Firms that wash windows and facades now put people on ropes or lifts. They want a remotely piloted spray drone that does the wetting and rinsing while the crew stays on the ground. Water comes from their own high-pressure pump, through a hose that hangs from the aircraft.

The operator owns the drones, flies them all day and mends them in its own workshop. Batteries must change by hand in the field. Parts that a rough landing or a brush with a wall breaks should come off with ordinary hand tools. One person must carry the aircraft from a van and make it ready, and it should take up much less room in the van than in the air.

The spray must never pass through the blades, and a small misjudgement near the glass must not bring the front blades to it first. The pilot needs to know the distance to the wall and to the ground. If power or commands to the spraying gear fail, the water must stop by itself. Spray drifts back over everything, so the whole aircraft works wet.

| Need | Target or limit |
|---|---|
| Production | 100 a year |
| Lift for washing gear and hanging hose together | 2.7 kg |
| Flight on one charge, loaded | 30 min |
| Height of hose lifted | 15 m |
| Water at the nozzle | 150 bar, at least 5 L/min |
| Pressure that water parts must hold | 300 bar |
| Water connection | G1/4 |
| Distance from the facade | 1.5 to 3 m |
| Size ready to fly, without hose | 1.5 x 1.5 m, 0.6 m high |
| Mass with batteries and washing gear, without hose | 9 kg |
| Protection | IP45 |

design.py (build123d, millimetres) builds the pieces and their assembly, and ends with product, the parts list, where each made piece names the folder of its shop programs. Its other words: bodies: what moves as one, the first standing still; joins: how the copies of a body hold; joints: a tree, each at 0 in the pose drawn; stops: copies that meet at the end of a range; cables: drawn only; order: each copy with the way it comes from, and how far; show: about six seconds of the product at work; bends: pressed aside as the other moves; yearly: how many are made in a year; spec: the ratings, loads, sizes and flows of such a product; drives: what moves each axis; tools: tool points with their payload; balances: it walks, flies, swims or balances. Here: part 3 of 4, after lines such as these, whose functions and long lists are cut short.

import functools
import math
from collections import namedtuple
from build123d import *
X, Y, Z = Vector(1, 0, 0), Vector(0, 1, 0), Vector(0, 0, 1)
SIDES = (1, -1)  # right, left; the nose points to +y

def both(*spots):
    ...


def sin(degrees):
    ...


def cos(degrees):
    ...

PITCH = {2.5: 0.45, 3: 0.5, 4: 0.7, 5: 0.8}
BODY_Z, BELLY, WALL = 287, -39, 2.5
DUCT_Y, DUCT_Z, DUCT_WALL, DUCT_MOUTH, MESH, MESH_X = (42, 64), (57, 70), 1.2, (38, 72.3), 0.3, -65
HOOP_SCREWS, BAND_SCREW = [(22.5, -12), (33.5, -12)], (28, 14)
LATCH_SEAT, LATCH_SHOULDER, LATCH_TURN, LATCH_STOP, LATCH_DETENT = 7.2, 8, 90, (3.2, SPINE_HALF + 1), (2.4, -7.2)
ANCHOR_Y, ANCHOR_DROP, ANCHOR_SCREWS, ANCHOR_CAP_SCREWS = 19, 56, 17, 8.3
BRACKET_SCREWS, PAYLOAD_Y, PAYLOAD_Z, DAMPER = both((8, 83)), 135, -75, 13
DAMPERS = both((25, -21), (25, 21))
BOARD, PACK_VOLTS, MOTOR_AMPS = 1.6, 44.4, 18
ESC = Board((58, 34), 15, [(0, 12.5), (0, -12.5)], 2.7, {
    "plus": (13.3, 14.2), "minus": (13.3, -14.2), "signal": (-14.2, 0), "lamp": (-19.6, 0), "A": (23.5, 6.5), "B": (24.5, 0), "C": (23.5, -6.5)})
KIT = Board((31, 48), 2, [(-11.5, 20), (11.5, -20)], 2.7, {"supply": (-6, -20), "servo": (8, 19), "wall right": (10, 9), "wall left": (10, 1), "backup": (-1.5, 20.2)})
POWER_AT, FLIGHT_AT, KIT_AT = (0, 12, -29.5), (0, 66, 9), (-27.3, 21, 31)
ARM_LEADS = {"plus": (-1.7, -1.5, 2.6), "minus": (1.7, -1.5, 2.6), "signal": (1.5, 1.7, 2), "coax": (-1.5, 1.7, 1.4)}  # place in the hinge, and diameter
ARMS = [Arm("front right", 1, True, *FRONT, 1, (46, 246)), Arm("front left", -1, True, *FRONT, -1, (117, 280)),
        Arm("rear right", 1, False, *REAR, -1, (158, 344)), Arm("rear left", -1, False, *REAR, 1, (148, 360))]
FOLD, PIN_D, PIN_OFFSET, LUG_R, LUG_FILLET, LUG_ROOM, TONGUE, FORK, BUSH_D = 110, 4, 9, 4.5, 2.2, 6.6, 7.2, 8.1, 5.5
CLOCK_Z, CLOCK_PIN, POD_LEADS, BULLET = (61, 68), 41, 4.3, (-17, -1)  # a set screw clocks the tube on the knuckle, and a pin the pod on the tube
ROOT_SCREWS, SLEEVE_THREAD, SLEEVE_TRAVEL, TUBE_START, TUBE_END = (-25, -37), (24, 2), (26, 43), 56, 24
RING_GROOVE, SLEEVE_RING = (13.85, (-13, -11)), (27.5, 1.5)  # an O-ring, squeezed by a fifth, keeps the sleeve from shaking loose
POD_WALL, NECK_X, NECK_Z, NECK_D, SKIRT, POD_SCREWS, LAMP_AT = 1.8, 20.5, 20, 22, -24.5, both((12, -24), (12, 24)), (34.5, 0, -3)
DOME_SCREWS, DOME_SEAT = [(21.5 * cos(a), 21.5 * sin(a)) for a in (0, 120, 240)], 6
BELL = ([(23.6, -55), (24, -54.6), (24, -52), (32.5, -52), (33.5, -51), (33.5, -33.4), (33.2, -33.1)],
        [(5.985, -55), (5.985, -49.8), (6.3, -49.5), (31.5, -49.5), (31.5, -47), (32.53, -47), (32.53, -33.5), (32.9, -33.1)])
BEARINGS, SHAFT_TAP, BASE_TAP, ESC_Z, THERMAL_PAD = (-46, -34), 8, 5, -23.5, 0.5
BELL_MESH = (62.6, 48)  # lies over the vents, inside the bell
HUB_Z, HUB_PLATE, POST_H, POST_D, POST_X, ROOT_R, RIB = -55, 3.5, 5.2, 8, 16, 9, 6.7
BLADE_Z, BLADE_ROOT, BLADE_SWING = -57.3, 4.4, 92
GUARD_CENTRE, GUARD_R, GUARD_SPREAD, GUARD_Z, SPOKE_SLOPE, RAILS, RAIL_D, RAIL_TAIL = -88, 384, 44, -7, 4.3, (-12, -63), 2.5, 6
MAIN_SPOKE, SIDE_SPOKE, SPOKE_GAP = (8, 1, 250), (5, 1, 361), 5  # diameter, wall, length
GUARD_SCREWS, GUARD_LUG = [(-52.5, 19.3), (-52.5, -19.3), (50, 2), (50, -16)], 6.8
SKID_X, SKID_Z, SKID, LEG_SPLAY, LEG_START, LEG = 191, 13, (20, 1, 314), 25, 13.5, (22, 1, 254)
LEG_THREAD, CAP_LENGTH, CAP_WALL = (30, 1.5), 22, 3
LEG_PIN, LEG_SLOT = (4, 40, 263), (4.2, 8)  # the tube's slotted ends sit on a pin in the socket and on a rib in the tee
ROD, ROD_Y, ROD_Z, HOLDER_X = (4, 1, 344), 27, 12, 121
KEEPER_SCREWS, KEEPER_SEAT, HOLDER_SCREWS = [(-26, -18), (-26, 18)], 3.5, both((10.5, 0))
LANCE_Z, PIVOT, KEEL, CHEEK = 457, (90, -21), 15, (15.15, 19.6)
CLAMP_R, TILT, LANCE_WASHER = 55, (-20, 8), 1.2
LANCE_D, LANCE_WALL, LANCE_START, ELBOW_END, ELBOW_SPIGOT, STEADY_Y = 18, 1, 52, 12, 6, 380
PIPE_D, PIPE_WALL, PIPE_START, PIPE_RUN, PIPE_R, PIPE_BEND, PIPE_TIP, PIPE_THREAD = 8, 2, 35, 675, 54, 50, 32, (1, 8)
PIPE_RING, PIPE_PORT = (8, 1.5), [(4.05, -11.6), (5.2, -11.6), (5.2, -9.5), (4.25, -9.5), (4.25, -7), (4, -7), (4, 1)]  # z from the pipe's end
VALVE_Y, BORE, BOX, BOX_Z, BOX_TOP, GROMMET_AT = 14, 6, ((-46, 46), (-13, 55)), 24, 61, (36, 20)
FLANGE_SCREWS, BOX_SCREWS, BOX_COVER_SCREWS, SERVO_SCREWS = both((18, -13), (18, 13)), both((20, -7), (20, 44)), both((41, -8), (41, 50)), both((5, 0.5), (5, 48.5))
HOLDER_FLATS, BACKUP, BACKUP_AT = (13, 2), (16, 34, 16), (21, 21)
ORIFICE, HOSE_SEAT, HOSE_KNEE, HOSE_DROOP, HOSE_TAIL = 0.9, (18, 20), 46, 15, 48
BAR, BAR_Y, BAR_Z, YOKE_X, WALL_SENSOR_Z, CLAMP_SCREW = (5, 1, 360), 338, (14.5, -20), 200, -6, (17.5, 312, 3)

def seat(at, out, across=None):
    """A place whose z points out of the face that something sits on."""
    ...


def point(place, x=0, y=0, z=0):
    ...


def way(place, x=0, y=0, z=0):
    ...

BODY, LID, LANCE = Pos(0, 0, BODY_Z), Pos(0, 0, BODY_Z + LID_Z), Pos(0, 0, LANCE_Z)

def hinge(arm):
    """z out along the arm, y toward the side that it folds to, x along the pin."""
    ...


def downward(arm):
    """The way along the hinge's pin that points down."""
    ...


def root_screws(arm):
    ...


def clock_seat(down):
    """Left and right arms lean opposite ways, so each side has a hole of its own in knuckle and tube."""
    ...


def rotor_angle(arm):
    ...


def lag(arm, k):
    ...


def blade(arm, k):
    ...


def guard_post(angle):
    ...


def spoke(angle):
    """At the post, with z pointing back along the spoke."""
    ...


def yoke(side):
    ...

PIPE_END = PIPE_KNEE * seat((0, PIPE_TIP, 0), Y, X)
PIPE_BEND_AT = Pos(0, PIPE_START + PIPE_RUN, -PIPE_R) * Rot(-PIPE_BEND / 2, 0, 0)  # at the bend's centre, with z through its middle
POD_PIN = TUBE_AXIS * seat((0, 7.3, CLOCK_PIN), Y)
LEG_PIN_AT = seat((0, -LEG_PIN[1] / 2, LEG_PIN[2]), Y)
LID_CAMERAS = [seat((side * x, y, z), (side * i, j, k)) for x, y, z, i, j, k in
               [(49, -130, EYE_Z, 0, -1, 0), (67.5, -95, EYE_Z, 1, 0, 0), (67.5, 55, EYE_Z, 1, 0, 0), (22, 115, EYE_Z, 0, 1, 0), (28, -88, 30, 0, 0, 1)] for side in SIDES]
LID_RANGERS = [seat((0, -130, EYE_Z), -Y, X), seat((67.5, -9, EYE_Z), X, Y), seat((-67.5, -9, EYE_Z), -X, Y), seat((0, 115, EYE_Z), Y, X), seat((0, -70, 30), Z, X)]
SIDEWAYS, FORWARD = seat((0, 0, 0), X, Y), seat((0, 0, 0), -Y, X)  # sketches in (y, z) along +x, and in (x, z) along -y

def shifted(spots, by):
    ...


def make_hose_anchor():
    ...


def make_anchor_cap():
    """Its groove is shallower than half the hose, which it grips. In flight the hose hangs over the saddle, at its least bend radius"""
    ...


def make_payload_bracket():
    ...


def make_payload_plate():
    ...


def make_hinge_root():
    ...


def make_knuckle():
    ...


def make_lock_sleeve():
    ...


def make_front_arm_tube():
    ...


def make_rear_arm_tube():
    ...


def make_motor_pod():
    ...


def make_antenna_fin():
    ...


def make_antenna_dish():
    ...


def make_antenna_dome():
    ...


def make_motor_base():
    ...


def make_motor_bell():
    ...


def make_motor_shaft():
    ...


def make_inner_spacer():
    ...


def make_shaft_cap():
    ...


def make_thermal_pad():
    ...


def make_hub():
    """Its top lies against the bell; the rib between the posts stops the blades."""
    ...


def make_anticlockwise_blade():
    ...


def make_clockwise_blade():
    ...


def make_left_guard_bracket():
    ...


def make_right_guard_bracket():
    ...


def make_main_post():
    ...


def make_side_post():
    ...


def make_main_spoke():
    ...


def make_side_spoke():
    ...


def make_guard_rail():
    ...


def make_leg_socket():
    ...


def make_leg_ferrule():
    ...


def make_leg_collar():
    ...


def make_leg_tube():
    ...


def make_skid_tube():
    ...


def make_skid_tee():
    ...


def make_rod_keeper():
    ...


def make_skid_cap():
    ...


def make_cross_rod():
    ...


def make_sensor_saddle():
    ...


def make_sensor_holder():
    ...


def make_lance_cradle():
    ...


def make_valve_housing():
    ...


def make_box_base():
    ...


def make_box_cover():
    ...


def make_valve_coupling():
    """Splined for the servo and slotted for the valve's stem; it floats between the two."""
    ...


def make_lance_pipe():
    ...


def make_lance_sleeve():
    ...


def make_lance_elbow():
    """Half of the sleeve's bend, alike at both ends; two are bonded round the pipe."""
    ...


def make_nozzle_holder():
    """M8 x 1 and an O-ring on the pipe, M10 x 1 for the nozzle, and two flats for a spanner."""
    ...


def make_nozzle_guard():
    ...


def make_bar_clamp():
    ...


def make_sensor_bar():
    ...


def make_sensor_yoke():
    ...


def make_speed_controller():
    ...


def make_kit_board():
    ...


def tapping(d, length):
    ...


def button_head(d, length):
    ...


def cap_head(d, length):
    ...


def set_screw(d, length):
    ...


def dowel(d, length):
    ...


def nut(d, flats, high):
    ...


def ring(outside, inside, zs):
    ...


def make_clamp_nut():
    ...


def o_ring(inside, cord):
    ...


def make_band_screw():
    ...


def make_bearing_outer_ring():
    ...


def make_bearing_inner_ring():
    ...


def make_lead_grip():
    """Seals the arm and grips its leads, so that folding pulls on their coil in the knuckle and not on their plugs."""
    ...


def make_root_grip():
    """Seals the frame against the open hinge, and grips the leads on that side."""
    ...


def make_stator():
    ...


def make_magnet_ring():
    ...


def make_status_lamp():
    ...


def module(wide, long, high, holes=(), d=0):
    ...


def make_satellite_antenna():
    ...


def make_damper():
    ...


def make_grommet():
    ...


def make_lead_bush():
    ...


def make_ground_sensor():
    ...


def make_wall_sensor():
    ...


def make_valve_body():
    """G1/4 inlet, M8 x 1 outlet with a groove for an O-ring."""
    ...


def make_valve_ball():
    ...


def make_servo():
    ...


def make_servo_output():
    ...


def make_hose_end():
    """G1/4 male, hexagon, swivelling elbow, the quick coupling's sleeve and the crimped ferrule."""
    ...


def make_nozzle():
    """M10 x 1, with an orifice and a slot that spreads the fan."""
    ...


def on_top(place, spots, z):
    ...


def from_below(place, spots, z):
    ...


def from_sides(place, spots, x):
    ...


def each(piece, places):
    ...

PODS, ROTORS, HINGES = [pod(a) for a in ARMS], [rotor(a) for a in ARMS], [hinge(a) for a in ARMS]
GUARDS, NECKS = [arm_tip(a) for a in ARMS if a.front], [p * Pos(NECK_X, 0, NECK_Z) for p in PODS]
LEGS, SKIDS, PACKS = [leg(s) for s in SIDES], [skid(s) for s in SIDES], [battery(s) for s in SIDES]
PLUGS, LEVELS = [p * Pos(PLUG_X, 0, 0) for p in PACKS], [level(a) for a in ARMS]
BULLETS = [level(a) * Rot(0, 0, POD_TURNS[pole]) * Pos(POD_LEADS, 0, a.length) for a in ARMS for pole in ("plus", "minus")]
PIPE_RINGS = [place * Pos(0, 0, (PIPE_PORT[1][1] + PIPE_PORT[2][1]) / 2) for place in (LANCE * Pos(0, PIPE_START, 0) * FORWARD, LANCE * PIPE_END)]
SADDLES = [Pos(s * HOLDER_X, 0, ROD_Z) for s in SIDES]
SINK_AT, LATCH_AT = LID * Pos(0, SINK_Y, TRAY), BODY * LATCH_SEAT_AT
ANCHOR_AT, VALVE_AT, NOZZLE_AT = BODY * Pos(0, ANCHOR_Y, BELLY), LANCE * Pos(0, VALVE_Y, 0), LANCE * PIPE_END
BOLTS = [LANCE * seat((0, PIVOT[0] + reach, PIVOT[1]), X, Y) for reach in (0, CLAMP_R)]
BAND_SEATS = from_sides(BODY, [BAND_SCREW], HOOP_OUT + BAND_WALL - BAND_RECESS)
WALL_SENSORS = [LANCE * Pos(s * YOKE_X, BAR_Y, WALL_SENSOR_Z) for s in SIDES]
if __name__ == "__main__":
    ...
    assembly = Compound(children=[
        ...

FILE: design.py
        *each(make_band_screw(), BAND_SEATS),  # Band screw
        ANCHOR_AT * make_hose_anchor(),  # Hose anchor-1
        *each(tapping(2.9, 13), from_below(ANCHOR_AT, [(0, s * ANCHOR_SCREWS) for s in SIDES], -6)),  # Anchor screw
        *each(ring(4, 3, (-6, 0)), from_below(ANCHOR_AT, [(0, s * ANCHOR_CAP_SCREWS) for s in SIDES], -ANCHOR_DROP)),  # Anchor insert
        ANCHOR_AT * Pos(0, 0, -ANCHOR_DROP) * make_anchor_cap(),  # Anchor cap-1
        *each(button_head(3, 12), from_below(ANCHOR_AT, [(0, s * ANCHOR_CAP_SCREWS) for s in SIDES], -ANCHOR_DROP - 6.5)),  # Anchor cap screw
        BODY * make_payload_bracket(),  # Payload bracket-1
        *each(tapping(2.9, 13), from_below(BODY, BRACKET_SCREWS, BELLY - 6)),  # Bracket screw
        *each(make_damper(), on_top(BODY, shifted(DAMPERS, (0, PAYLOAD_Y)), PAYLOAD_Z)),  # Damper
        BODY * Pos(0, PAYLOAD_Y, PAYLOAD_Z - DAMPER - 2) * make_payload_plate(),  # Payload plate-1

        *each(make_hinge_root(), HINGES),  # Hinge root
        *each(button_head(3, 8), [p for a in ARMS for p in root_screws(a)]),  # Root screw
        *each(make_knuckle(), HINGES),  # Knuckle
        *each(ring(BUSH_D + 0.04, PIN_D + 0.04, (-3, 3)), [h * seat((0, PIN_OFFSET, 0), X) for h in HINGES]),  # Hinge bush
        *each(ring(8, 4.2, (TONGUE / 2, FORK / 2)), [h * seat((0, PIN_OFFSET, 0), X * s) for h in HINGES for s in SIDES]),  # Hinge spring
        *each(dowel(PIN_D, 20), [h * seat((-10, PIN_OFFSET, 0), X) for h in HINGES]),  # Hinge pin
        *each(o_ring(*SLEEVE_RING), [h * Pos(0, 0, sum(RING_GROOVE[1]) / 2) for h in HINGES]),  # Sleeve ring
        *each(make_lock_sleeve(), HINGES),  # Lock sleeve
        *each(make_lead_grip(), HINGES),  # Lead grip
        *each(make_root_grip(), HINGES),  # Root grip
        *each(make_front_arm_tube(), [p * Pos(0, 0, TUBE_START) for p in LEVELS[:2]]),  # Front arm tube
        *each(make_rear_arm_tube(), [p * Pos(0, 0, TUBE_START) for p in LEVELS[2:]]),  # Rear arm tube
        *each(set_screw(3, 3), [hinge(a) * clock_seat(downward(a)) for a in ARMS]),  # Clocking screw
        *each(make_motor_pod(), PODS),  # Motor pod
        *each(dowel(3, 8), [p * POD_PIN for p in PODS]),  # Clocking pin
        *each(ring(4.6, ARM_LEADS["plus"][2], BULLET), BULLETS),  # Bullet connector
        *each(make_status_lamp(), [p * seat(LAMP_AT, X, Y) for p in PODS]),  # Status lamp
        *each(make_antenna_fin(), NECKS[:2]),  # Antenna fin
        *each(module(9, 1.2, 56), [n * Pos(1, 0, 13) for n in NECKS[:2]]),  # Radio antenna
        *each(make_antenna_dish(), NECKS[2:]),  # Antenna dish
        *each(make_satellite_antenna(), [n * Pos(0, 0, 8) for n in NECKS[2:]]),  # Satellite antenna
        *each(make_antenna_dome(), [n * Pos(0, 0, 8) for n in NECKS[2:]]),  # Antenna dome
        *each(tapping(2.2, 6.5), [p for n in NECKS[2:] for p in from_below(n, DOME_SCREWS, DOME_SEAT)]),  # Dome screw
        *each(make_motor_base(), PODS),  # Motor base
        *each(button_head(3, 8), [s for p in PODS for s in on_top(p, POD_SCREWS, SKIRT)]),  # Pod screw
        *each(make_lead_bush(), [b for p in PODS for b in on_top(p, [ESC.ports[phase] for phase in "ABC"], 0)]),  # Lead bush
        *each(make_stator(), PODS),  # Stator
        *each(make_bearing_outer_ring(), [p * Pos(0, 0, z) for p in PODS for z in BEARINGS]),  # Bearing outer ring
        *each(make_bearing_inner_ring(), [p * Pos(0, 0, z) for p in PODS for z in BEARINGS]),  # Bearing inner ring
        *each(ring(15.8, 13, (-0.75, -0.05)), [p * Pos(0, 0, BEARINGS[1]) for p in PODS]),  # Bearing washer
        *each(make_inner_spacer(), [p * Pos(0, 0, BEARINGS[0] + 5) for p in PODS]),  # Inner spacer
        *each(make_motor_shaft(), ROTORS),  # Motor shaft
        *each(make_shaft_cap(), [r * Pos(0, 0, BEARINGS[1] + 5) for r in ROTORS]),  # Shaft cap
        *each(button_head(3, 8), [r * Pos(0, 0, BEARINGS[1] + 7) for r in ROTORS]),  # Shaft screw
        *each(make_motor_bell(), ROTORS),  # Motor bell
        *each(make_magnet_ring(), ROTORS),  # Magnet ring
        *each(ring(*BELL_MESH, (0, MESH)), [r * Pos(0, 0, BELL[1][2][1]) for r in ROTORS]),  # Bell mesh
        *each(make_thermal_pad(), [p * Pos(0, 0, ESC_Z - THERMAL_PAD) for p in PODS]),  # Thermal pad
        *each(make_speed_controller(), [p * Pos(0, 0, ESC_Z) for p in PODS]),  # Speed controller
        *each(button_head(2.5, 6), [s for p in PODS for s in on_top(p, ESC.holes, ESC_Z + BOARD)]),  # Controller screw
        *each(make_hub(), [r * Pos(0, 0, HUB_Z) for r in ROTORS]),  # Hub
        *each(ring(16, 8.4, (0, 0.5)), [s for r in ROTORS for s in on_top(r, both((POST_X, 0)), HUB_Z - POST_H + 0.1)]),  # Blade washer
        *each(button_head(4, 14), [s for r in ROTORS for s in from_below(r, both((POST_X, 0)), HUB_Z - POST_H - HUB_PLATE)]),  # Hub screw
        *each(make_anticlockwise_blade(), [blade(a, k) for a in ARMS if a.hand > 0 for k in (0, 1)]),  # Anticlockwise blade
        *each(make_clockwise_blade(), [blade(a, k) for a in ARMS if a.hand < 0 for k in (0, 1)]),  # Clockwise blade

        *each(make_left_guard_bracket(), GUARDS),  # Left guard bracket
        *each(make_right_guard_bracket(), GUARDS),  # Right guard bracket
        *each(tapping(2.9, 13), [g * seat((x, GUARD_LUG, z), Y) for g in GUARDS for x, z in GUARD_SCREWS]),  # Guard screw
        *each(make_main_spoke(), [g * spoke(0) * Pos(0, 0, SPOKE_GAP) for g in GUARDS]),  # Main spoke
        *each(make_side_spoke(), [g * spoke(s * GUARD_SPREAD) * Pos(0, 0, SPOKE_GAP) for g in GUARDS for s in SIDES]),  # Side spoke
        *each(make_main_post(), [g * guard_post(0) for g in GUARDS]),  # Main post
        *each(make_side_post(), [g * guard_post(s * GUARD_SPREAD) for g in GUARDS for s in SIDES]),  # Side post
        *each(make_guard_rail(), [g * Pos(GUARD_CENTRE, 0, GUARD_Z + z) for g in GUARDS for z in RAILS]),  # Guard rail

        *each(make_leg_socket(), LEGS),  # Leg socket
        *each(dowel(*LEG_PIN[:2]), [p * LEG_PIN_AT for p in LEGS]),  # Leg pin
        *each(make_leg_collar(), LEGS),  # Leg collar
        *each(make_leg_ferrule(), LEGS),  # Leg ferrule
        *each(make_leg_tube(), [p * Pos(0, 0, LEG_START) for p in LEGS]),  # Leg tube
        *each(make_skid_tee(), SKIDS),  # Skid tee
        *each(make_skid_tube(), [p * seat((0, -SKID[2] / 2, 0), Y) for p in SKIDS]),  # Skid tube
        *each(make_skid_cap(), [p * seat((0, s * SKID[2] / 2, 0), Y * s) for p in SKIDS for s in SIDES]),  # Skid cap
        *each(make_cross_rod(), [seat((-ROD[2] / 2, s * ROD_Y, ROD_Z), X) for s in SIDES]),  # Cross rod
        *each(make_rod_keeper(), [p * Pos(0, 0, ROD_Z - SKID_Z) for p in SKIDS]),  # Rod keeper
        *each(tapping(2.9, 9.5), [s for p in SKIDS for s in on_top(p, KEEPER_SCREWS, ROD_Z - SKID_Z + KEEPER_SEAT)]),  # Keeper screw
        *each(make_sensor_saddle(), SADDLES),  # Sensor saddle
        *each(make_sensor_holder(), [p * Pos(0, 0, 14) for p in SADDLES]),  # Sensor holder
        *each(tapping(2.9, 13), [s for p in SADDLES for s in from_below(p, HOLDER_SCREWS, 8)]),  # Holder screw
        *each(make_ground_sensor(), [p * Pos(0, 0, 14) for p in SADDLES]),  # Ground sensor

        LANCE * make_lance_cradle(),  # Lance cradle-1
        *each(cap_head(5, 50), [b * Pos(0, 0, -CHEEK[1] - LANCE_WASHER) * Rot(180, 0, 0) for b in BOLTS]),  # Lance bolt
        *each(ring(15, 5.3, (0, LANCE_WASHER)), [b * Pos(0, 0, z) for b in BOLTS for z in (-CHEEK[1] - LANCE_WASHER, CHEEK[1])]),  # Lance washer
        BOLTS[0] * Pos(0, 0, CHEEK[1] + LANCE_WASHER) * nut(5, 8, 6.2),  # Pivot nut-1
        BOLTS[1] * Pos(0, 0, CHEEK[1] + LANCE_WASHER) * make_clamp_nut(),  # Clamp nut-1
        LANCE * make_valve_housing(),  # Valve housing-1
        *each(tapping(2.9, 13), [LANCE * seat((x, 55, z), Y) for x, z in FLANGE_SCREWS]),  # Flange screw
        LANCE * make_valve_body(),  # Valve body-1
        VALVE_AT * make_valve_ball(),  # Valve ball-1
        VALVE_AT * make_valve_coupling(),  # Valve coupling-1
        LANCE * FORWARD * ring(20.6, 13.7, HOSE_SEAT),  # Hose seal-1
        LANCE * make_hose_end(),  # Hose end-1
        LANCE * make_box_base(),  # Box base-1
        *each(tapping(2.9, 9.5), on_top(LANCE, BOX_SCREWS, BOX_Z + 3)),  # Box screw
        LANCE * make_servo(),  # Servo-1
        VALVE_AT * make_servo_output(),  # Servo output-1
        *each(tapping(2.2, 9.5), on_top(LANCE, SERVO_SCREWS, 36.5)),  # Servo screw
        LANCE * Pos(KIT_AT) * make_kit_board(),  # Kit board-1
        *each(tapping(2.2, 6.5), on_top(LANCE * Pos(KIT_AT), KIT.holes, BOARD)),  # Kit board screw
        LANCE * Pos(*BACKUP_AT, BOX_Z + 3) * module(*BACKUP),  # Valve backup-1
        LANCE * Pos(*GROMMET_AT, BOX_Z) * make_grommet(),  # Grommet-1
        LANCE * make_box_cover(),  # Box cover-1
        *each(tapping(2.9, 9.5), from_below(LANCE, BOX_COVER_SCREWS, BOX_Z)),  # Box cover screw
        LANCE * make_lance_pipe(),  # Lance pipe-1
        *each(o_ring(*PIPE_RING), PIPE_RINGS),  # Lance seal
        LANCE * seat((0, STEADY_Y, 0), Y) * ring(LANCE_D - 2 * LANCE_WALL, PIPE_D - 0.4, (0, 8)),  # Pipe steady-1
        LANCE * seat((0, LANCE_START, 0), Y) * make_lance_sleeve(),  # Lance sleeve-1
        *each(make_lance_elbow(), [LANCE * PIPE_BEND_AT * Rot(0, 0, turn) for turn in (0, 180)]),  # Lance elbow
        NOZZLE_AT * make_nozzle_holder(),  # Nozzle holder-1
        NOZZLE_AT * make_nozzle_guard(),  # Nozzle guard-1
        NOZZLE_AT * make_nozzle(),  # Nozzle-1
        LANCE * make_bar_clamp(),  # Bar clamp-1
        LANCE * Pos(CLAMP_SCREW) * tapping(2.9, 9.5),  # Clamp screw-1
        *each(make_sensor_bar(), [LANCE * seat((-BAR[2] / 2, BAR_Y, z), X) for z in BAR_Z]),  # Sensor bar
        *each(make_sensor_yoke(), [yoke(s) for s in SIDES]),  # Sensor yoke
        *each(make_wall_sensor(), WALL_SENSORS),  # Wall sensor
        *each(button_head(3, 8), [s for p in WALL_SENSORS for s in from_sides(p, [(0, 0)], 22)]),  # Sensor screw
    ])


# ---------------------------------------------------------------- product

BLACK, GREY, BLUE, PALE_BLUE, ANODISED = "#202123 plastic", "#38393c plastic", "#12a8e8 paint", "#55b8dc paint", "black anodised"
NYLON, ALLOY, STRONG_ALLOY, ACETAL, STAINLESS = "PA12", "aluminium 6061-T6", "aluminium 7075-T6", "acetal (POM)", "stainless steel 316"
CARBON = STRONG_ALLOY


def made(material, finish, *names, **more):
    return {name: {"folder": name.lower().replace(" ", "_"), "material": material, "finish": finish, **more} for name in names}


def standard(size, *names, **more):
    return {name: {"bought": size, **more} for name in names}


def bought(name, sold_as, material, finish, grams, **more):
    return {name: {"bought": sold_as, "material": material, "finish": finish, "grams": grams, **more}}


def thread(male, d, pitch, start, end):
    return {"male": male, "d": d, "pitch": pitch, "from": start, "to": end}


def copies(name, index=0, count=1):
    """The index-th run of count copies."""
    return [f"{name}-{index * count + k + 1}" for k in range(count)]


def every(name, count):
    return copies(name, 0, count)


def one(name, index=0):
    return f"{name}-{index + 1}"


def arm_tube_copy(i):
    return one("Front arm tube" if ARMS[i].front else "Rear arm tube", i % 2)


def blade_copies(i):
    return copies("Anticlockwise blade" if ARMS[i].hand > 0 else "Clockwise blade", i // 2, 2)


def members(i, *counted):
    return [copy for name, count in counted for copy in copies(name, i, count)]


VALVE, SERVO = "ball valve DN6 300 bar, G1/4 and M8x1", "waterproof low-profile servo 7.4 V 2.5 N m, 25T spline"
BEARING = "sealed ball bearing 688-2RS C3, 8 x 16 x 5"
MOTOR = "frameless outrunner motor 6009, 24 slots 28 poles, 130 rpm/V, 48 V 18 A"
pieces = {
    **made(NYLON, GREY, "Frame", "Top cover", "Lid tray", "Antenna dish", "Antenna dome", "Box base", "Box cover"),
    **made(NYLON, BLACK, "Deck", "Battery case", "Battery cap", "Latch", "Payload bracket", "Motor pod", "Antenna fin", "Left guard bracket", "Right guard bracket",
           "Main post", "Side post", "Skid tee", "Rod keeper", "Sensor saddle", "Valve housing", "Bar clamp", "Sensor yoke", "Nozzle guard"),
    **made(NYLON, BLUE, "Nose shell"),
    **made(NYLON, PALE_BLUE, "Lance hoop", "Lance mount", "Battery band", "Lance cradle"),
    **made(NYLON, "#1c2c50 plastic", "Hose anchor", "Anchor cap"),
    **made(NYLON, "white plastic", "Sensor holder"),
    **made("rubber EPDM", "black rubber", "Skid cap"),
    **made("foam", "black rubber", "Body gasket", "Lid gasket"),  # closed-cell EPDM sponge
    **made("foam", "white plastic", "Battery pad"),
    **made("silicone", "grey plastic", "Thermal pad"),
    **made("PA6-GF30", "#303236 plastic", "Anticlockwise blade", "Clockwise blade"),  # paired by weight
    **made("FR4", "green plastic", "Power board", "Flight board", "Speed controller", "Kit board"),
    **made(CARBON, BLUE, "Front arm tube", "Rear arm tube", "Leg tube", "Skid tube"),
    **made(CARBON, ANODISED, "Main spoke", "Side spoke", "Sensor bar", "Guard rail"),
    **made("aluminium 5052-H32", ANODISED, "Payload plate"),
    **made(ALLOY, ANODISED, "Heat sink", "Motor base", "Leg ferrule"),
    **made(STRONG_ALLOY, ANODISED, "Hinge root", "Motor bell", "Hub"),

    **made(STRONG_ALLOY, "aluminium", "Inner spacer", "Shaft cap", "Valve coupling"),
    **made("stainless steel 420", "stainless steel", "Motor shaft"),
    **made(STRONG_ALLOY, "aluminium", "Cross rod"),
    **made(STRONG_ALLOY, ANODISED, "Knuckle", threads=[thread(True, *SLEEVE_THREAD, (0, 0, 16), (0, 0, TUBE_START))]),
    **made(ACETAL, BLACK, "Lock sleeve", threads=[thread(False, *SLEEVE_THREAD, (0, 0, 14), (0, 0, 28))]),
    **made(ALLOY, ANODISED, "Leg socket", threads=[thread(True, *LEG_THREAD, (0, 0, 236), (0, 0, 248))]),
    **made(ACETAL, BLACK, "Leg collar", threads=[thread(False, *LEG_THREAD, (0, 0, 236), (0, 0, 247))]),
    **made(ALLOY, "#7cc4dc paint", "Lance sleeve"), **made(NYLON, "#7cc4dc paint", "Lance elbow"),
    **made(STAINLESS, "stainless steel", "Lance pipe", threads=[thread(True, PIPE_D, PIPE_THREAD[0], (0, PIPE_START, 0), (0, PIPE_START + PIPE_THREAD[1], 0)),
                                                               thread(True, PIPE_D, PIPE_THREAD[0], PIPE_END.position, point(PIPE_END, z=-PIPE_THREAD[1]))]),
    **made(STAINLESS, "stainless steel", "Nozzle holder", threads=[thread(False, PIPE_D, PIPE_THREAD[0], (0, 0, PIPE_PORT[4][1]), (0, 0, 1)), thread(False, 10, 1, (0, 0, 2.5), (0, 0, 10))]),

    **standard("TAPPING 2.9x9.5", "Deck screw", "Tray screw", "Power board screw", "Keeper screw", "Box screw", "Box cover screw", "Clamp screw", finish="stainless steel"),
    **standard("TAPPING 2.9x13", "Cover screw", "Lug screw", "Hoop screw", "Anchor screw", "Bracket screw", "Holder screw", "Flange screw", "Guard screw", finish="stainless steel"),
    **standard("TAPPING 2.9x16", "Mount tail screw", finish="stainless steel"),
    **standard("TAPPING 2.9x22", "Shell screw", "Mount screw", finish="stainless steel"),
    **standard("TAPPING 2.2x6.5", "Flight board screw", "Socket screw", "Gauge screw", "Dome screw", "Kit board screw", finish="stainless steel"),
    **standard("TAPPING 2.2x9.5", "Sink screw", "Servo screw", finish="stainless steel"),
    **standard("ISO7380 M2.5x6", "Controller screw"),
    **standard("ISO7380 M2.5x10", "Computer screw"),
    **standard("ISO7380 M3x8", "Root screw", "Pod screw", "Shaft screw", "Sensor screw", finish="stainless steel"),
    **standard("ISO7380 M3x12", "Anchor cap screw", finish="stainless steel"),
    **standard("ISO7380 M3x16", "Fan screw", finish="stainless steel"),
    **standard("ISO7380 M4x14", "Hub screw", finish="stainless steel"),
    **standard("ISO4762 M5x50", "Lance bolt", finish="stainless steel"),
    **standard("ISO7040 M5", "Pivot nut", finish="stainless steel"), **standard("DIN315 M5", "Clamp nut", finish="stainless steel"), **standard("ISO4035 M8x0.5", "Socket nut", "Button nut"),
    **standard("INSERT M4x4", "Band insert"), **standard("INSERT M4x6", "Latch insert"), **standard("INSERT M3x6", "Anchor insert"),
    **standard("ISO2338 2x8", "Latch stop", finish="stainless steel"), **standard("ISO2338 3x8", "Clocking pin", finish="blackened steel"),
    **standard("ISO2338 4x20", "Hinge pin", finish="stainless steel"), **standard("ISO2338 4x40", "Leg pin", finish="stainless steel"),
    **standard("ISO4026 M3x3", "Clocking screw", finish="stainless steel"),
    **standard("ORING 27.5x1.5", "Sleeve ring"), **standard("ORING 8x1.5", "Lance seal", material="rubber NBR"),

    **bought("Latch screw", "shoulder screw DIN 923 M4 x 8", STAINLESS, "blackened steel", 3, threads=[thread(True, 4, PITCH[4], (0, 0, 0), (0, 0, -5.5))]),
    **bought("Band screw", "wing screw DIN 316 M4 x 6 with locking patch", STAINLESS, "blackened steel", 3.5, threads=[thread(True, 4, PITCH[4], (0, 0, 0), (0, 0, -6))]),
    **bought("Lance washer", "large washer ISO 7093 M5, 15 x 1.2", STAINLESS, "stainless steel", 1.5),
    **bought("Pipe steady", "rubber spacer bush 16 x 7.6 x 8", "rubber EPDM", "black rubber", 1.4),
    **bought("Cover seal", "sealing washer 3 x 5.8 x 1", "PA6", BLACK, 0.05),
    **bought("Drain valve", "flanged duckbill drain valve for a 5 hole", "rubber EPDM", "black rubber", 0.2),
    **bought("Pack vent", "self-adhesive pressure relief membrane 10", "PET", "white plastic", 0.05),
    **bought("Latch detent", "push-in rubber bumper 4 x 5", "rubber EPDM", "black rubber", 0.1),
    **bought("Band switch", "encapsulated Hall switch 6 x 8 x 3, 5 V, closes at 3 mT", "PBT-GF30", BLACK, 0.4),
    **bought("Band magnet", "epoxy-coated neodymium disc magnet 6 x 2.5", "mild steel S235", BLACK, 0.5),
    **bought("Bullet connector", "insulated 3.5 bullet plug and socket, 60 V 35 A", "brass C360", BLACK, 1.3),
    **bought("Hose seal", "bonded sealing washer G1/4, 13.7 x 20.6 x 2", STAINLESS, "stainless steel", 2.5),
    **bought("Inlet mesh", "self-adhesive water-repellent vent mesh 38", "PET", BLACK, 0.2),
    **bought("Outlet mesh", "self-adhesive water-repellent vent mesh 24 x 46", "PET", BLACK, 0.2),
    **bought("Bell mesh", "woven steel mesh ring 62.6 x 48, 0.15 wire, 0.5 openings", STAINLESS, "stainless steel", 0.5),
    **bought("Lead grip", "slit multi-hole sealing insert for a 16 bore, 9 long", "silicone", "grey plastic", 2),
    **bought("Root grip", "slit multi-hole sealing insert for a 14 bore, 9 long", "silicone", "grey plastic", 1.5),
    # Pressed to 0.45 they give 210 N, which drags the hinge with 0.25 N m and keeps a folded arm where it is.
    **bought("Hinge spring", "disc spring DIN 2093 A 8 x 4.2 x 0.4, free height 0.6", "stainless spring steel 301", "stainless steel", 0.1, flexible=True),
    **bought("Bearing washer", "wave spring washer for a 16 bearing, 15.8 x 13, free height 1.6, 25 N/mm", "stainless spring steel 301", "stainless steel", 0.1, flexible=True),
    **bought("Latch washer", "light wave spring washer 9 x 5.7, free height 1.6, 30 N/mm", "stainless spring steel 301", "stainless steel", 0.1, flexible=True),
    **bought("Blade washer", "light wave spring washer 16 x 8.4, free height 1.6, 30 N/mm", "stainless spring steel 301", "stainless steel", 0.3, flexible=True),
    **bought("Hinge bush", "PTFE-lined bronze plain bush 4 x 5.5 x 6", "phosphor bronze", "bronze", 0.5),
    **bought("Bearing outer ring", BEARING, "stainless steel 420", "stainless steel", 2.2),
    **bought("Bearing inner ring", BEARING, "stainless steel 420", "stainless steel", 1.4),
    **bought("Lead bush", "silicone shoulder grommet 3.5 x 2.6", "silicone", "grey plastic", 0.1),
    **bought("Stator", MOTOR, "electrical steel M270-35A", "copper", 125),
    **bought("Magnet ring", MOTOR, "mild steel S235", "nickel", 36),
    **bought("Cells", "lithium polymer cell stack 12S 44.4 V 5.9 Ah", "aluminium 1050-H14", "aluminium", 1215),
    **bought("Battery board", "12S battery protection board 80 A with balancer, thermistor, 100 A fuse, pre-charge, output switch, enable input and CAN gauge", "FR4", "green plastic", 24),
    **bought("Gauge board", "battery gauge board with four lamps and a sealed button", "FR4", BLACK, 4),
    **bought("Battery plug", "blind-mate blade connector 60 V 80 A with four signal contacts, pack half", "PA6-GF30", BLACK, 8),
    **bought("Battery socket", "blind-mate blade connector 60 V 80 A with four signal contacts, panel half, floating 1 each way", "PA6-GF30", BLACK, 10),
    **bought("Stereo camera", "global-shutter camera module 5 V 0.3 W", "PC", "#08080a plastic", 2),
    **bought("Ranger", "infrared time-of-flight sensor 5 V 0.2 W", "PC", "#08080a plastic", 2),
    **bought("Pilot camera", "1080p camera module 5 V 1 W", "PC", "#08080a plastic", 9),
    **bought("Beacon", "LED strobe beacon 5 V 1 W", "PC", "#d8dcd8 plastic", 2),
    **bought("Status lamp", "LED status lamp 12 V 0.5 W", "PC", "#b8bcc0 plastic", 1.5),
    **bought("Panel socket", "sealed M8 4-pin panel connector 30 V 4 A with O-ring", "PA6-GF30", BLACK, 3, threads=[thread(True, 8, 0.5, (0, 0, 0), (0, 0, -7))]),
    **bought("Power button", "sealed latching push button switch M8, 30 V 1 A, with O-ring", ALLOY, ANODISED, 3, threads=[thread(True, 8, 0.5, (0, 0, 0), (0, 0, -11))]),
    **bought("Satellite receiver", "dual-antenna RTK receiver module 5 V 1 W", "FR4", "nickel", 14),
    **bought("Radio", "2.4 and 5.8 GHz video and control radio module with Ethernet and serial ports, 5 V 3 W", "FR4", "nickel", 18),
    **bought("Inertial unit", "inertial measurement unit 5 V 0.3 W", ALLOY, "aluminium", 11),
    **bought("Inertial pad", "self-adhesive damping gel pad 24 x 16 x 3", "silicone", "grey plastic", 1),
    **bought("Vision computer", "vision computer module 12 V 8 W", "FR4", "nickel", 25),
    **bought("Camera hub", "camera and sensor hub, sixteen ports, 5 V 1 W", "FR4", "green plastic", 10),
    **bought("Compass", "CAN compass and barometer module 5 V 0.2 W, static port in its base", "FR4", BLACK, 4),
    **bought("Valve backup", "supercapacitor servo backup 8.1 V 1.6 F with balancer and charge limiter", "FR4", "blue plastic", 12),
    **bought("Fan", "waterproof fan 40 x 10, 5 V 1 W", "PBT-GF30", BLACK, 14),
    **bought("Radio antenna", "dual-band dipole antenna strip", "FR4", "green plastic", 2),
    **bought("Satellite antenna", "helical GNSS antenna", "PC", "grey plastic", 12),
    **bought("Damper", "push-in rubber damping ball 13 mm", "silicone", "black rubber", 1.5),
    **bought("Grommet", "slit three-hole sealing grommet for an 11 hole", "rubber EPDM", "black rubber", 0.5),
    **bought("Ground sensor", "ultrasonic sensor 12 mm 5 V 0.2 W", "PBT-GF30", "#9a9c9e plastic", 16),
    **bought("Wall sensor", "60 GHz radar distance sensor 24 V 1 W", "PC", GREY, 24, threads=[thread(False, 3, PITCH[3], (s * 17.5, 0, 0), (s * 12, 0, 0)) for s in SIDES]),
    **bought("Valve body", VALVE, STAINLESS, "stainless steel", 200,
             threads=[thread(False, PIPE_D, PIPE_THREAD[0], (0, PIPE_START - PIPE_PORT[4][1], 0), (0, PIPE_START - 1, 0)), thread(False, 13.16, 1.337, (0, -18, 0), (0, -7, 0))]),
    **bought("Valve ball", VALVE, STAINLESS, "stainless steel", 12),
    **bought("Servo", SERVO, ALLOY, ANODISED, 52),
    **bought("Servo output", SERVO, "steel C45", "steel", 3),
    **bought("Hose end", "swivel elbow G1/4 with quick coupling and hose end, DN4 300 bar", STAINLESS, "blackened steel", 70, threads=[thread(True, 13.16, 1.337, (0, -8, 0), (0, -HOSE_SEAT[1], 0))]),
    **bought("Nozzle", "flat fan nozzle 25 degrees size 02, M10x1", STAINLESS, "stainless steel", 7, threads=[thread(True, 10, 1, (0, 0, 3), (0, 0, 10))]),
}

bodies = {
    "frame": [],
    "latch": ["Latch-1"],
    "band": ["Battery band-1", *every("Battery pad", 2), "Band magnet-1"],
    "valve": ["Valve ball-1", "Valve coupling-1", "Servo output-1"],
    "lance": members(0, ("Lance cradle", 1), ("Lance bolt", 2), ("Lance washer", 4), ("Pivot nut", 1), ("Clamp nut", 1), ("Valve housing", 1), ("Flange screw", 4),
                     ("Valve body", 1), ("Hose end", 1), ("Hose seal", 1), ("Box base", 1), ("Box screw", 4), ("Servo", 1), ("Servo screw", 4), ("Kit board", 1), ("Kit board screw", 2),
                     ("Grommet", 1), ("Box cover", 1), ("Box cover screw", 4), ("Valve backup", 1), ("Lance pipe", 1), ("Lance seal", 2), ("Pipe steady", 1), ("Lance sleeve", 1),
                     ("Lance elbow", 2), ("Nozzle holder", 1), ("Nozzle guard", 1), ("Nozzle", 1), ("Bar clamp", 1), ("Clamp screw", 1), ("Sensor bar", 2), ("Sensor yoke", 2), ("Wall sensor", 2), ("Sensor screw", 4)),
}
BAND_LOOSE, BAND_OFF, PACK_OUT = {"right band screw": 2 * 360, "left band screw": 2 * 360}, 190, 160
joints = [
    {"name": "band", "type": "slide", "on": "frame", "moves": "band", "at": point(BODY, 0, *BAND_SCREW), "axis": -Y, "range": [0, BAND_OFF], "comes_out": True,
     "after": BAND_LOOSE, "holds_by": ["Band screw-1", "Battery band-1"]},
    {"name": "latch", "type": "hinge", "on": "frame", "moves": "latch", "at": LATCH_AT.position, "axis": Y, "range": [0, LATCH_TURN], "holds_by": ["Latch washer-1", "Latch-1"]},
    {"name": "lance tilt", "type": "hinge", "on": "frame", "moves": "lance", "at": BOLTS[0].position, "axis": X, "range": TILT, "holds_by": ["Lance washer-4", "Lance mount-1"]},
    {"name": "valve", "type": "hinge", "on": "lance", "moves": "valve", "at": VALVE_AT.position, "axis": Z, "range": [0, 90]},
]
stops = [{"joint": "lance tilt", "at": angle, "between": ["Lance bolt-2", "Lance mount-1"]} for angle in TILT]
stops += [{"joint": "latch", "at": angle, "between": ["Latch-1", "Latch stop-1"]} for angle in (0, LATCH_TURN)]
stops.append({"joint": "band", "at": 0, "between": ["Battery band-1", "Band screw-1"]})
drives = [{"joint": "valve", "by": ["Servo-1", "Servo output-1"], "rated": 1.2, "peak": 2.5, "speed": 300}]
# A bead of silicone seals the seams of the nose shell, the battery sockets and the box cover, the boards are lacquered and the motors' windings varnished; none of this is drawn
joins = [
    *[[c, "Top cover-1", "glue"] for c in every("Stereo camera", 10) + every("Ranger", 5) + ["Beacon-1", "Camera hub-1"]],
    *[[c, "Frame-1", "glue"] for c in ["Stereo camera-11", "Stereo camera-12", "Ranger-6", "Beacon-2", "Satellite receiver-1", "Radio-1", "Inertial pad-1", *every("Drain valve", 3)]],
    ["Compass-1", "Lid tray-1", "glue"], ["Valve backup-1", "Box base-1", "glue"], ["Latch stop-1", "Deck-1", "glue"], ["Latch detent-1", "Deck-1", "press"],
    ["Inertial unit-1", "Inertial pad-1", "glue"], *[[c, "Nose shell-1", "glue"] for c in ("Pilot camera-1", "Inlet mesh-1", "Outlet mesh-1")],
    ["Band switch-1", "Deck-1", "glue"], ["Band magnet-1", "Battery band-1", "glue"],
    ["Latch insert-1", "Deck-1", "press"], *[[c, "Lance hoop-1", "press"] for c in every("Band insert", 2)],
    *[[c, "Hose anchor-1", "press"] for c in every("Anchor insert", 2)],  # the inserts are knurled, and melted in with heat
    ["Nozzle-1", "Nozzle holder-1", "glue"],  # thread sealant, which also keeps the fan upright
    *[[c, other, "glue"] for c in every("Lance elbow", 2) for other in ("Lance pipe-1", "Lance sleeve-1")],
    ["Lance sleeve-1", "Lance cradle-1", "glue"], ["Nozzle guard-1", "Nozzle holder-1", "glue"], ["Pipe steady-1", "Lance pipe-1", "press"],
    *[[c, other, "snap"] for c in every("Damper", 4) for other in ("Payload bracket-1", "Payload plate-1")],
    ["Grommet-1", "Box base-1", "snap"], ["Bar clamp-1", "Lance sleeve-1", "clamp"],
    *[[bar, other, "glue"] for bar in every("Sensor bar", 2) for other in ["Bar clamp-1", *every("Sensor yoke", 2)]],
    *[[rod, saddle, "glue"] for rod in every("Cross rod", 2) for saddle in every("Sensor saddle", 2)],
]
for i, side in enumerate(("right", "left")):
    bodies[f"{side} band screw"] = copies("Band screw", i)
    bodies[f"{side} pack"] = [one(name, i) for name in ("Battery case", "Gauge board", "Cells", "Battery board", "Battery plug", "Battery cap", "Pack vent")] + copies("Gauge screw", i, 2)
    joints += [
        {"name": f"{side} band screw", "type": "screw", "on": "frame", "moves": f"{side} band screw", "at": BAND_SEATS[i].position, "axis": way(BAND_SEATS[i], z=1),
         "pitch": PITCH[4], "range": [0, 5 * 360], "comes_out": True},
        {"name": f"{side} pack", "type": "slide", "on": "frame", "moves": f"{side} pack", "at": PACKS[i].position, "axis": -Y, "range": [0, PACK_OUT], "comes_out": True,
         "after": {**BAND_LOOSE, "band": BAND_OFF, "latch": LATCH_TURN}, "holds_by": ["Latch-1", one("Battery case", i)]},
    ]
    stops.append({"joint": f"{side} pack", "at": 0, "between": [one("Battery plug", i), one("Battery socket", i)]})
    joins += [[one("Battery board", i), one(other, i), "solder"] for other in ("Cells", "Battery plug")]
    joins += [[one(a, i), one(b, i), "glue"] for a, b in [
        ("Cells", "Battery case"), ("Battery plug", "Battery cap"), ("Battery cap", "Battery case"), ("Pack vent", "Battery cap"), ("Leg ferrule", "Leg tube"),
        ("Leg tube", "Skid tee"), ("Skid tube", "Skid tee"), ("Ground sensor", "Sensor holder"), ("Radio antenna", "Antenna fin"), ("Satellite antenna", "Antenna dish"), ("Main post", "Main spoke")]]
    joins += [[one("Leg socket", i), "Frame-1", "glue"], [one("Leg pin", i), one("Leg socket", i), "press"], [one("Battery pad", i), "Battery band-1", "glue"],
              [one("Antenna fin", i), one("Motor pod", i), "glue"], [one("Antenna dish", i), one("Motor pod", i + 2), "glue"]]
    joins += [[cap, one("Skid tube", i), "press"] for cap in copies("Skid cap", i, 2)]
    for k, half in enumerate(("Left guard bracket", "Right guard bracket")):
        joins += [[one(half, i), arm_tube_copy(i), "clamp"], [one(half, i), one("Main spoke", i), "clamp"],
                  [one("Side spoke", 2 * i + k), one(half, i), "glue"], [one("Side spoke", 2 * i + k), one("Side post", 2 * i + k), "glue"]]
    joins += [[rail, upright, "glue"] for rail in copies("Guard rail", i, 2) for upright in [one("Main post", i), *copies("Side post", i, 2)]]

UNLOCKED, UNSCREWED = [travel / SLEEVE_THREAD[1] * 360 for travel in SLEEVE_TRAVEL]
ROTOR_RPM = 4500
STOWED_BLADE = 72  # both blades swung this far, until they point out along the arm


def stowed(arm):
    """What is set before an arm folds: the sleeve run back and the blades laid outward."""
    return {f"{arm.name} sleeve": UNLOCKED, f"{arm.name} rotor": (90 - rotor_angle(arm) + 180) % 360 - 180,
            f"{arm.name} blade 1": -STOWED_BLADE - lag(arm, 0), f"{arm.name} blade 2": STOWED_BLADE - lag(arm, 1)}


for i, arm in enumerate(ARMS):
    name, along, up = arm.name, way(HINGES[i], z=1), way(PODS[i], z=1)
    fittings = [("Antenna fin", 1), ("Radio antenna", 1), ("Left guard bracket", 1), ("Right guard bracket", 1), ("Guard screw", 4), ("Main spoke", 1),
                ("Side spoke", 2), ("Main post", 1), ("Side post", 2), ("Guard rail", 2)] if arm.front else [("Antenna dish", 1), ("Satellite antenna", 1), ("Antenna dome", 1), ("Dome screw", 3)]
    bodies[f"{name} arm"] = [arm_tube_copy(i), *members(i % 2, *fittings), *members(
        i, ("Knuckle", 1), ("Hinge bush", 1), ("Motor pod", 1), ("Status lamp", 1), ("Motor base", 1), ("Pod screw", 4), ("Lead bush", 3), ("Stator", 1),
        ("Bearing outer ring", 2), ("Lead grip", 1), ("Thermal pad", 1), ("Speed controller", 1), ("Controller screw", 2),
        ("Bearing washer", 1), ("Hinge spring", 2), ("Clocking screw", 1), ("Clocking pin", 1), ("Bullet connector", 2))]
    bodies[f"{name} sleeve"] = copies("Lock sleeve", i)
    bodies[f"{name} rotor"] = members(i, ("Motor bell", 1), ("Bell mesh", 1), ("Magnet ring", 1), ("Motor shaft", 1), ("Bearing inner ring", 2), ("Inner spacer", 1),
                                      ("Shaft cap", 1), ("Shaft screw", 1), ("Hub", 1), ("Blade washer", 2), ("Hub screw", 2))
    first = {**stowed(ARMS[i + 2]), f"{ARMS[i + 2].name} fold": FOLD} if arm.front else {}
    joints += [
        {"name": f"{name} fold", "type": "hinge", "on": "frame", "moves": f"{name} arm", "at": point(HINGES[i], y=PIN_OFFSET), "axis": way(HINGES[i], x=-1),
         "range": [0, FOLD], "after": {**first, **stowed(arm)}, "holds_by": [one("Lock sleeve", i), one("Hinge root", i)]},
        {"name": f"{name} sleeve", "type": "screw", "on": f"{name} arm", "moves": f"{name} sleeve", "at": HINGES[i].position, "axis": along, "pitch": SLEEVE_THREAD[1], "range": [0, UNSCREWED], "comes_out": True},
        {"name": f"{name} rotor", "type": "hinge", "on": f"{name} arm", "moves": f"{name} rotor", "at": point(PODS[i], z=-41), "axis": up},
    ]
    stops += [{"joint": f"{name} fold", "at": angle, "between": [one("Knuckle", i), one("Hinge root", i)]} for angle in (0, FOLD)]
    drives.append({"joint": f"{name} rotor", "by": [one("Stator", i), one("Magnet ring", i)], "rated": 0.9, "peak": 1.3, "speed": ROTOR_RPM * 360 / 60})
    for k, copy in enumerate(blade_copies(i)):
        swing = [s * BLADE_SWING - lag(arm, k) for s in (-1, 1)]
        bodies[f"{name} blade {k + 1}"] = [copy]
        joints.append({"name": f"{name} blade {k + 1}", "type": "hinge", "on": f"{name} rotor", "moves": f"{name} blade {k + 1}", "at": blade(arm, k).position, "axis": up,
                       "range": swing, "holds_by": [one("Blade washer", 2 * i + k), copy]})
        stops += [{"joint": f"{name} blade {k + 1}", "at": angle, "between": [copy, one("Hub", i)]} for angle in swing]
    joins += [[one(a, i), one(b, i), how] for a, b, how in [
        ("Hinge pin", "Hinge root", "press"), ("Hinge bush", "Knuckle", "press"), ("Lead grip", "Knuckle", "press"), ("Status lamp", "Motor pod", "glue"), ("Stator", "Motor base", "glue"),
        ("Magnet ring", "Motor bell", "glue"), ("Bell mesh", "Motor bell", "glue"), ("Motor shaft", "Motor bell", "press"), ("Root grip", "Hinge root", "press"), ("Clocking pin", "Motor pod", "glue")]]
    joins += [[arm_tube_copy(i), one(other, i), "glue"] for other in ("Knuckle", "Motor pod")] + [[one("Hinge root", i), "Frame-1", "glue"]]
    joins += [[one("Shaft screw", i), one("Motor shaft", i), "glue"], [one("Clocking screw", i), one("Knuckle", i), "glue"],
              *[[c, one("Motor bell", i), "glue"] for c in copies("Hub screw", i, 2)],
              *[[c, one("Motor base", i), "glue"] for c in copies("Pod screw", i, 4)]]  # medium thread locker, which a key undoes
    joins += [[c, one("Motor base", i), "press"] for c in [one("Bearing outer ring", 2 * i), *copies("Lead bush", i, 3)]]


# ---------------------------------------------------------------- order of assembly

def put(names, source=Z, travel=40):
    return {"put": names if isinstance(names, list) else [names], "from": source, "travel": travel}


def start(name):
    return {"put": [name]}


def group(name, steps, source=Z, travel=60):
    return [{"group": name, "steps": steps}, put(f"@{name}", source, travel)]


def sunk(name, place_list, first=0):
    return [put(one(name, first + k), way(place, z=1), 25) for k, place in enumerate(place_list)]


def motor_steps(i):
    up = way(PODS[i], z=1)
    lower, upper = [put([one("Bearing outer ring", 2 * i + k), one("Bearing inner ring", 2 * i + k)], source, 25) for k, source in enumerate((-up, up))]
    return [start(one("Motor base", i)), lower, put(one("Inner spacer", i), up), put(one("Bearing washer", i), up), upper, put(one("Stator", i), -up),
            *group(f"bell {i + 1}", [start(one("Motor bell", i)), put(one("Bell mesh", i), up), put(one("Motor shaft", i), up), put(one("Magnet ring", i), up)], -up),
            *[put(copies(name, i, count), up) for name, count in (("Shaft cap", 1), ("Shaft screw", 1), ("Lead bush", 3), ("Thermal pad", 1), ("Speed controller", 1), ("Controller screw", 2))]]


def arm_steps(i):
    arm, along, up, pin, j = ARMS[i], way(HINGES[i], z=1), way(PODS[i], z=1), way(HINGES[i], x=1), i % 2
    springs = [put(copy, pin * side, 25) for copy, side in zip(copies("Hinge spring", i, 2), SIDES)]
    # The arm's leads go in from the root, bullets first, and the slit grips are set on them before tube and pod close the way.
    steps = [start(one("Hinge root", i)), put(one("Sleeve ring", i), along, 25),
             *group(f"knuckle {i + 1}", [start(one("Knuckle", i)), put(one("Hinge bush", i), pin, 25), *springs], along, 20), put(one("Hinge pin", i), pin, 30),
             put(one("Lock sleeve", i), along, 110), put(one("Root grip", i), -along, 35), put(one("Lead grip", i), along, 20),
             put(arm_tube_copy(i), along, 40), put(one("Clocking screw", i), pin * downward(arm), 10), put(one("Motor pod", i), along, 40), put(one("Clocking pin", i), -Z, 12),
             put(one("Status lamp", i), way(PODS[i], x=1), 15), put(copies("Bullet connector", i, 2), -up, 45),
             *group(f"motor {i + 1}", motor_steps(i), -up, 40), put(copies("Pod screw", i, 4), up, 60)]
    if arm.front:
        steps += group(f"antenna {i + 1}", [start(one("Antenna fin", j)), put(one("Radio antenna", j), -up, 75)], up, 20)
    else:
        steps += group(f"antenna {i + 1}", [start(one("Antenna dish", j)), put(one("Satellite antenna", j), up), put(one("Antenna dome", j), up), put(copies("Dome screw", j, 3), -up, 15)], up, 20)
    return [*group(f"{arm.name} arm", steps, along, 40), put(copies("Root screw", i, 2), way(root_screws(arm)[0], z=1), 25)]


def propeller_steps(i):
    up = way(PODS[i], z=1)
    return [*group(f"propeller {i + 1}", [start(one("Hub", i)), put(copies("Blade washer", i, 2), up, 10), put(blade_copies(i), up, 15)], -up, 20), put(copies("Hub screw", i, 2), -up, 25)]


def guard_steps(i):
    left, out = way(GUARDS[i], y=1), way(GUARDS[i], x=1)
    steps = [put(one("Left guard bracket", i), left), put(one("Main spoke", i), out, 25),              put(one("Right guard bracket", i), -left),
             put(copies("Guard screw", i, 4), left, 30), put(one("Main post", i), out, 25)]
    for k, side in enumerate(SIDES):
        steps += [put(one(name, 2 * i + k), way(GUARDS[i] * spoke(side * GUARD_SPREAD), z=-1), 25) for name in ("Side spoke", "Side post")]
    return steps + [put(copies("Guard rail", i, 2), out, 25)]


def leg_steps(i):
    up = way(LEGS[i], z=1)
    steps = [start(one("Skid tee", i)), put(one("Skid tube", i), Y, 200), *[put(cap, way(SKIDS[i], y=s), 25) for cap, s in zip(copies("Skid cap", i, 2), SIDES)],
             put(one("Leg tube", i), up, 30), *group(f"collar {i + 1}", [start(one("Leg ferrule", i)), put(one("Leg collar", i), -up, 45)], up, 70)]
    return group(f"leg {i + 1}", steps, -up, 45)


def battery_steps(i):
    return group(f"battery {i + 1}", [start(one("Battery case", i)), put(one("Gauge board", i), -Y, 10), put(copies("Gauge screw", i, 2), -Y, 15),
                                      put(one("Cells", i), Y, 150), put(one("Battery board", i), Y, 20),
                                      *group(f"battery end {i + 1}", [start(one("Battery cap", i)), put(one("Battery plug", i), -Y, 20), put(one("Pack vent", i), -Y, 15)], Y, 20)], -Y, 170)


def from_each_side(name, count):
    return [put(copies(name, k, count), X * side, 20) for k, side in enumerate(SIDES)]


bridge_steps = [start("Bar clamp-1"), put(every("Sensor bar", 2), X, 200)]
rod_steps = [start("Cross rod-1"), put("Sensor saddle-1", X, 80), put("Sensor saddle-2", -X, 80), put("Cross rod-2", X, 330),
             put(every("Sensor holder", 2)), put(every("Holder screw", 4), -Z), put(every("Ground sensor", 2), Z, 50)]
for i, side in enumerate(SIDES):
    bridge_steps += group(f"wall sensor {i + 1}", [start(one("Sensor yoke", i)), put(one("Wall sensor", i), Y), *[put(c, X * s, 25) for c, s in zip(copies("Sensor screw", i, 2), SIDES)]], X * side, 25)
box_steps = [start("Box base-1"), put("Grommet-1", Z, 10), put(["Servo-1", "Servo output-1"]), put(every("Servo screw", 4)), put("Valve backup-1")]
pipe_steps = [start("Lance pipe-1"), *from_each_side("Lance elbow", 1), put("Pipe steady-1", -Y, 360),
              *group("sleeve", [start("Lance sleeve-1"), *group("sensor bridge", bridge_steps, -Y, 320)], -Y, 680)]
lance_steps = [
    start("Valve housing-1"), *group("valve", [{"put": ["Valve body-1", "Valve ball-1"]}, put("Lance seal-1", Y, 10)], Z, 45),
    put("Hose seal-1", -Y, 25), put("Hose end-1", -Y), put("Valve coupling-1", Z, 15),
    *group("box", box_steps, Z, 20), put(every("Box screw", 4)),
    put("Kit board-1"), put(every("Kit board screw", 2)), put("Box cover-1"), put(every("Box cover screw", 4), -Z, 50), put("Lance cradle-1", Y, 20), put(every("Flange screw", 4), Y, 18),
    *group("pipe", pipe_steps, Y, 280), put("Clamp screw-1"),
    *group("nozzle", [start("Nozzle holder-1"), put("Lance seal-2", way(NOZZLE_AT, z=-1), 10), put("Nozzle-1", way(NOZZLE_AT, z=1), 25)], way(NOZZLE_AT, z=1), 20),
    put("Nozzle guard-1", way(NOZZLE_AT, z=1), 45)]

order = [
    start("Frame-1"), *[put(one("Leg socket", i), way(LEGS[i], z=-1), 30) for i in range(2)], put(every("Leg pin", 2), -Y, 60), put(every("Drain valve", 3), -Z, 10),
    put(["Stereo camera-11", "Stereo camera-12", "Ranger-6", "Beacon-2", "Panel socket-2", "Panel socket-3"], -Z, 25), put(["Socket nut-2", "Socket nut-3"]),
    put(["Satellite receiver-1", "Radio-1", "Inertial pad-1"]), put("Inertial unit-1"), put("Power board-1"), put(every("Power board screw", 4)),
    *[step for i in range(4) for step in arm_steps(i)],
    put("Body gasket-1"), put("Deck-1"), put(every("Deck screw", 6), -Z, 45), put(["Latch insert-1", "Latch stop-1", "Latch detent-1"], -Y, 15),
    put(every("Battery socket", 2), Y, 25), put(every("Socket screw", 4), Y, 15), put("Band switch-1", Y, 25),
    put("Flight board-1"), put(every("Flight board screw", 4)),
    *group("nose", [start("Nose shell-1"), put("Inlet mesh-1", Z, 25), put("Outlet mesh-1", X, 10), put("Pilot camera-1", Y, 25)], Y, 100), put(every("Shell screw", 4), -Z, 55),
    *group("lid tray", [start("Lid tray-1"), put("Heat sink-1"), put(every("Sink screw", 4)), put("Vision computer-1"), put(every("Computer screw", 2)),
                        put("Fan-1", -Z), put(every("Fan screw", 2), -Z), put("Compass-1")]), put(every("Tray screw", 3) + every("Lug screw", 4)), put("Lid gasket-1"),
    *group("top cover", [start("Top cover-1"), *sunk("Stereo camera", LID_CAMERAS), *sunk("Ranger", LID_RANGERS), put(["Beacon-1", "Panel socket-1", "Power button-1"]),
                         put(["Socket nut-1", "Button nut-1", "Camera hub-1"], -Z)]), put(every("Cover seal", 6)), put(every("Cover screw", 6)),
    *group("anchor", [start("Hose anchor-1"), put(every("Anchor insert", 2), -Z, 10)], -Z, 40), put(every("Anchor screw", 2), -Z, 70), put("Anchor cap-1", -Z), put(every("Anchor cap screw", 2), -Z),
    *group("payload mount", [start("Payload bracket-1"), put(every("Damper", 4), -Z, 10), put("Payload plate-1", -Z, 10)], -Z, 20), put(every("Bracket screw", 2), -Z),
    *leg_steps(0), *leg_steps(1), {"group": "cross rods", "steps": rod_steps}, {"put": ["@cross rods"], "path": [[0, 0, 3], [0, -120, 0]]},
    {"put": every("Rod keeper", 2), "path": [[0, 0, 3], [0, 80, 0]]}, put(every("Keeper screw", 4), Z, 20),
    *group("hoop", [start("Lance hoop-1"), *from_each_side("Band insert", 1)], Z, 160), *from_each_side("Hoop screw", 2), put("Lance mount-1"), put(every("Mount tail screw", 2) + every("Mount screw", 4)),
    *group("lance", lance_steps, Z, 50), put(["Lance washer-1", "Lance washer-3"], -X, 10), put(every("Lance bolt", 2), -X, 60), put(["Lance washer-2", "Lance washer-4"], X, 20),
    put(["Pivot nut-1", "Clamp nut-1"], X, 20),
    *battery_steps(0), *battery_steps(1), put("Latch-1", -Y, 15), put("Latch washer-1", -Y, 15), put("Latch screw-1", -Y, 20),
    *group("band", [start("Battery band-1"), put(every("Battery pad", 2), Y, 20), put("Band magnet-1", -X, 20)], -Y, 190), *from_each_side("Band screw", 1),
    *[step for i in range(4) for step in propeller_steps(i)], *guard_steps(0), *guard_steps(1),
]


# ---------------------------------------------------------------- cables

def lead(d, colour, *runs):
    """A cable through the corners of its runs (body, place, corners), with each corner rounded."""
    corners = [(body, point(place, *corner)) for body, place, *path in runs for corner in path]
    ways = [b[1] - a[1] for a, b in zip(corners, corners[1:])]
    halves = [0, *[math.tan(math.radians(a.get_angle(b)) / 2) for a, b in zip(ways, ways[1:])], 0]
    radii = [w.length / max(a + b, 1e-6) for w, a, b in zip(ways, halves, halves[1:])]
    through = [[corners[0][0], corners[0][1], ways[0].normalized()]]
    for k, (body, at) in enumerate(corners[1:-1]):
        back = 0.98 * halves[k + 1] * min(radii[k], radii[k + 1], max(6 * d, 14) if d < 5 else 400)
        if back > 0.5:
            through += [[body, at - ways[k].normalized() * back, ways[k].normalized()], [body, at + ways[k + 1].normalized() * back, ways[k + 1].normalized()]]
        else:
            through.append([body, at, ways[k].normalized()])
    through.append([corners[-1][0], corners[-1][1], ways[-1].normalized()])
    return {"d": d, "finish": f"{colour} rubber", "through": through}


def port(sizes, at, name, shift=0, z=None):
    """A board's plug, or the point at height z above it."""
    x, y = sizes.ports[name]
    return at[0] + x + shift, at[1] + y, at[2] + BOARD if z is None else z


def into(sizes, at, name, z, shift=0):
    """The last two corners of a lead that comes down from height z into a plug."""
    return port(sizes, at, name, shift, z), port(sizes, at, name, shift)


def out_of(sizes, at, name, z):
    return into(sizes, at, name, z)[::-1]


def coil(body, place, start, end, radius):
    """Slack wound round the arm's axis, as points with their ways; start and end are (radius, angle, z)."""
    def at(t):
        ease = t * t * (3 - 2 * t)
        r, angle = [a + (b - a) * ease for a, b in zip(start[:2], end[:2])]
        r += (radius - r) * sin(180 * t) ** 2
        return point(place, r * cos(angle), r * sin(angle), start[2] + (end[2] - start[2]) * t)

    count = round((end[1] - start[1]) / 75)
    return [[body, at(k / count), (at(k / count + 0.001) - at(k / count - 0.001)).normalized()] for k in range(1, count)]
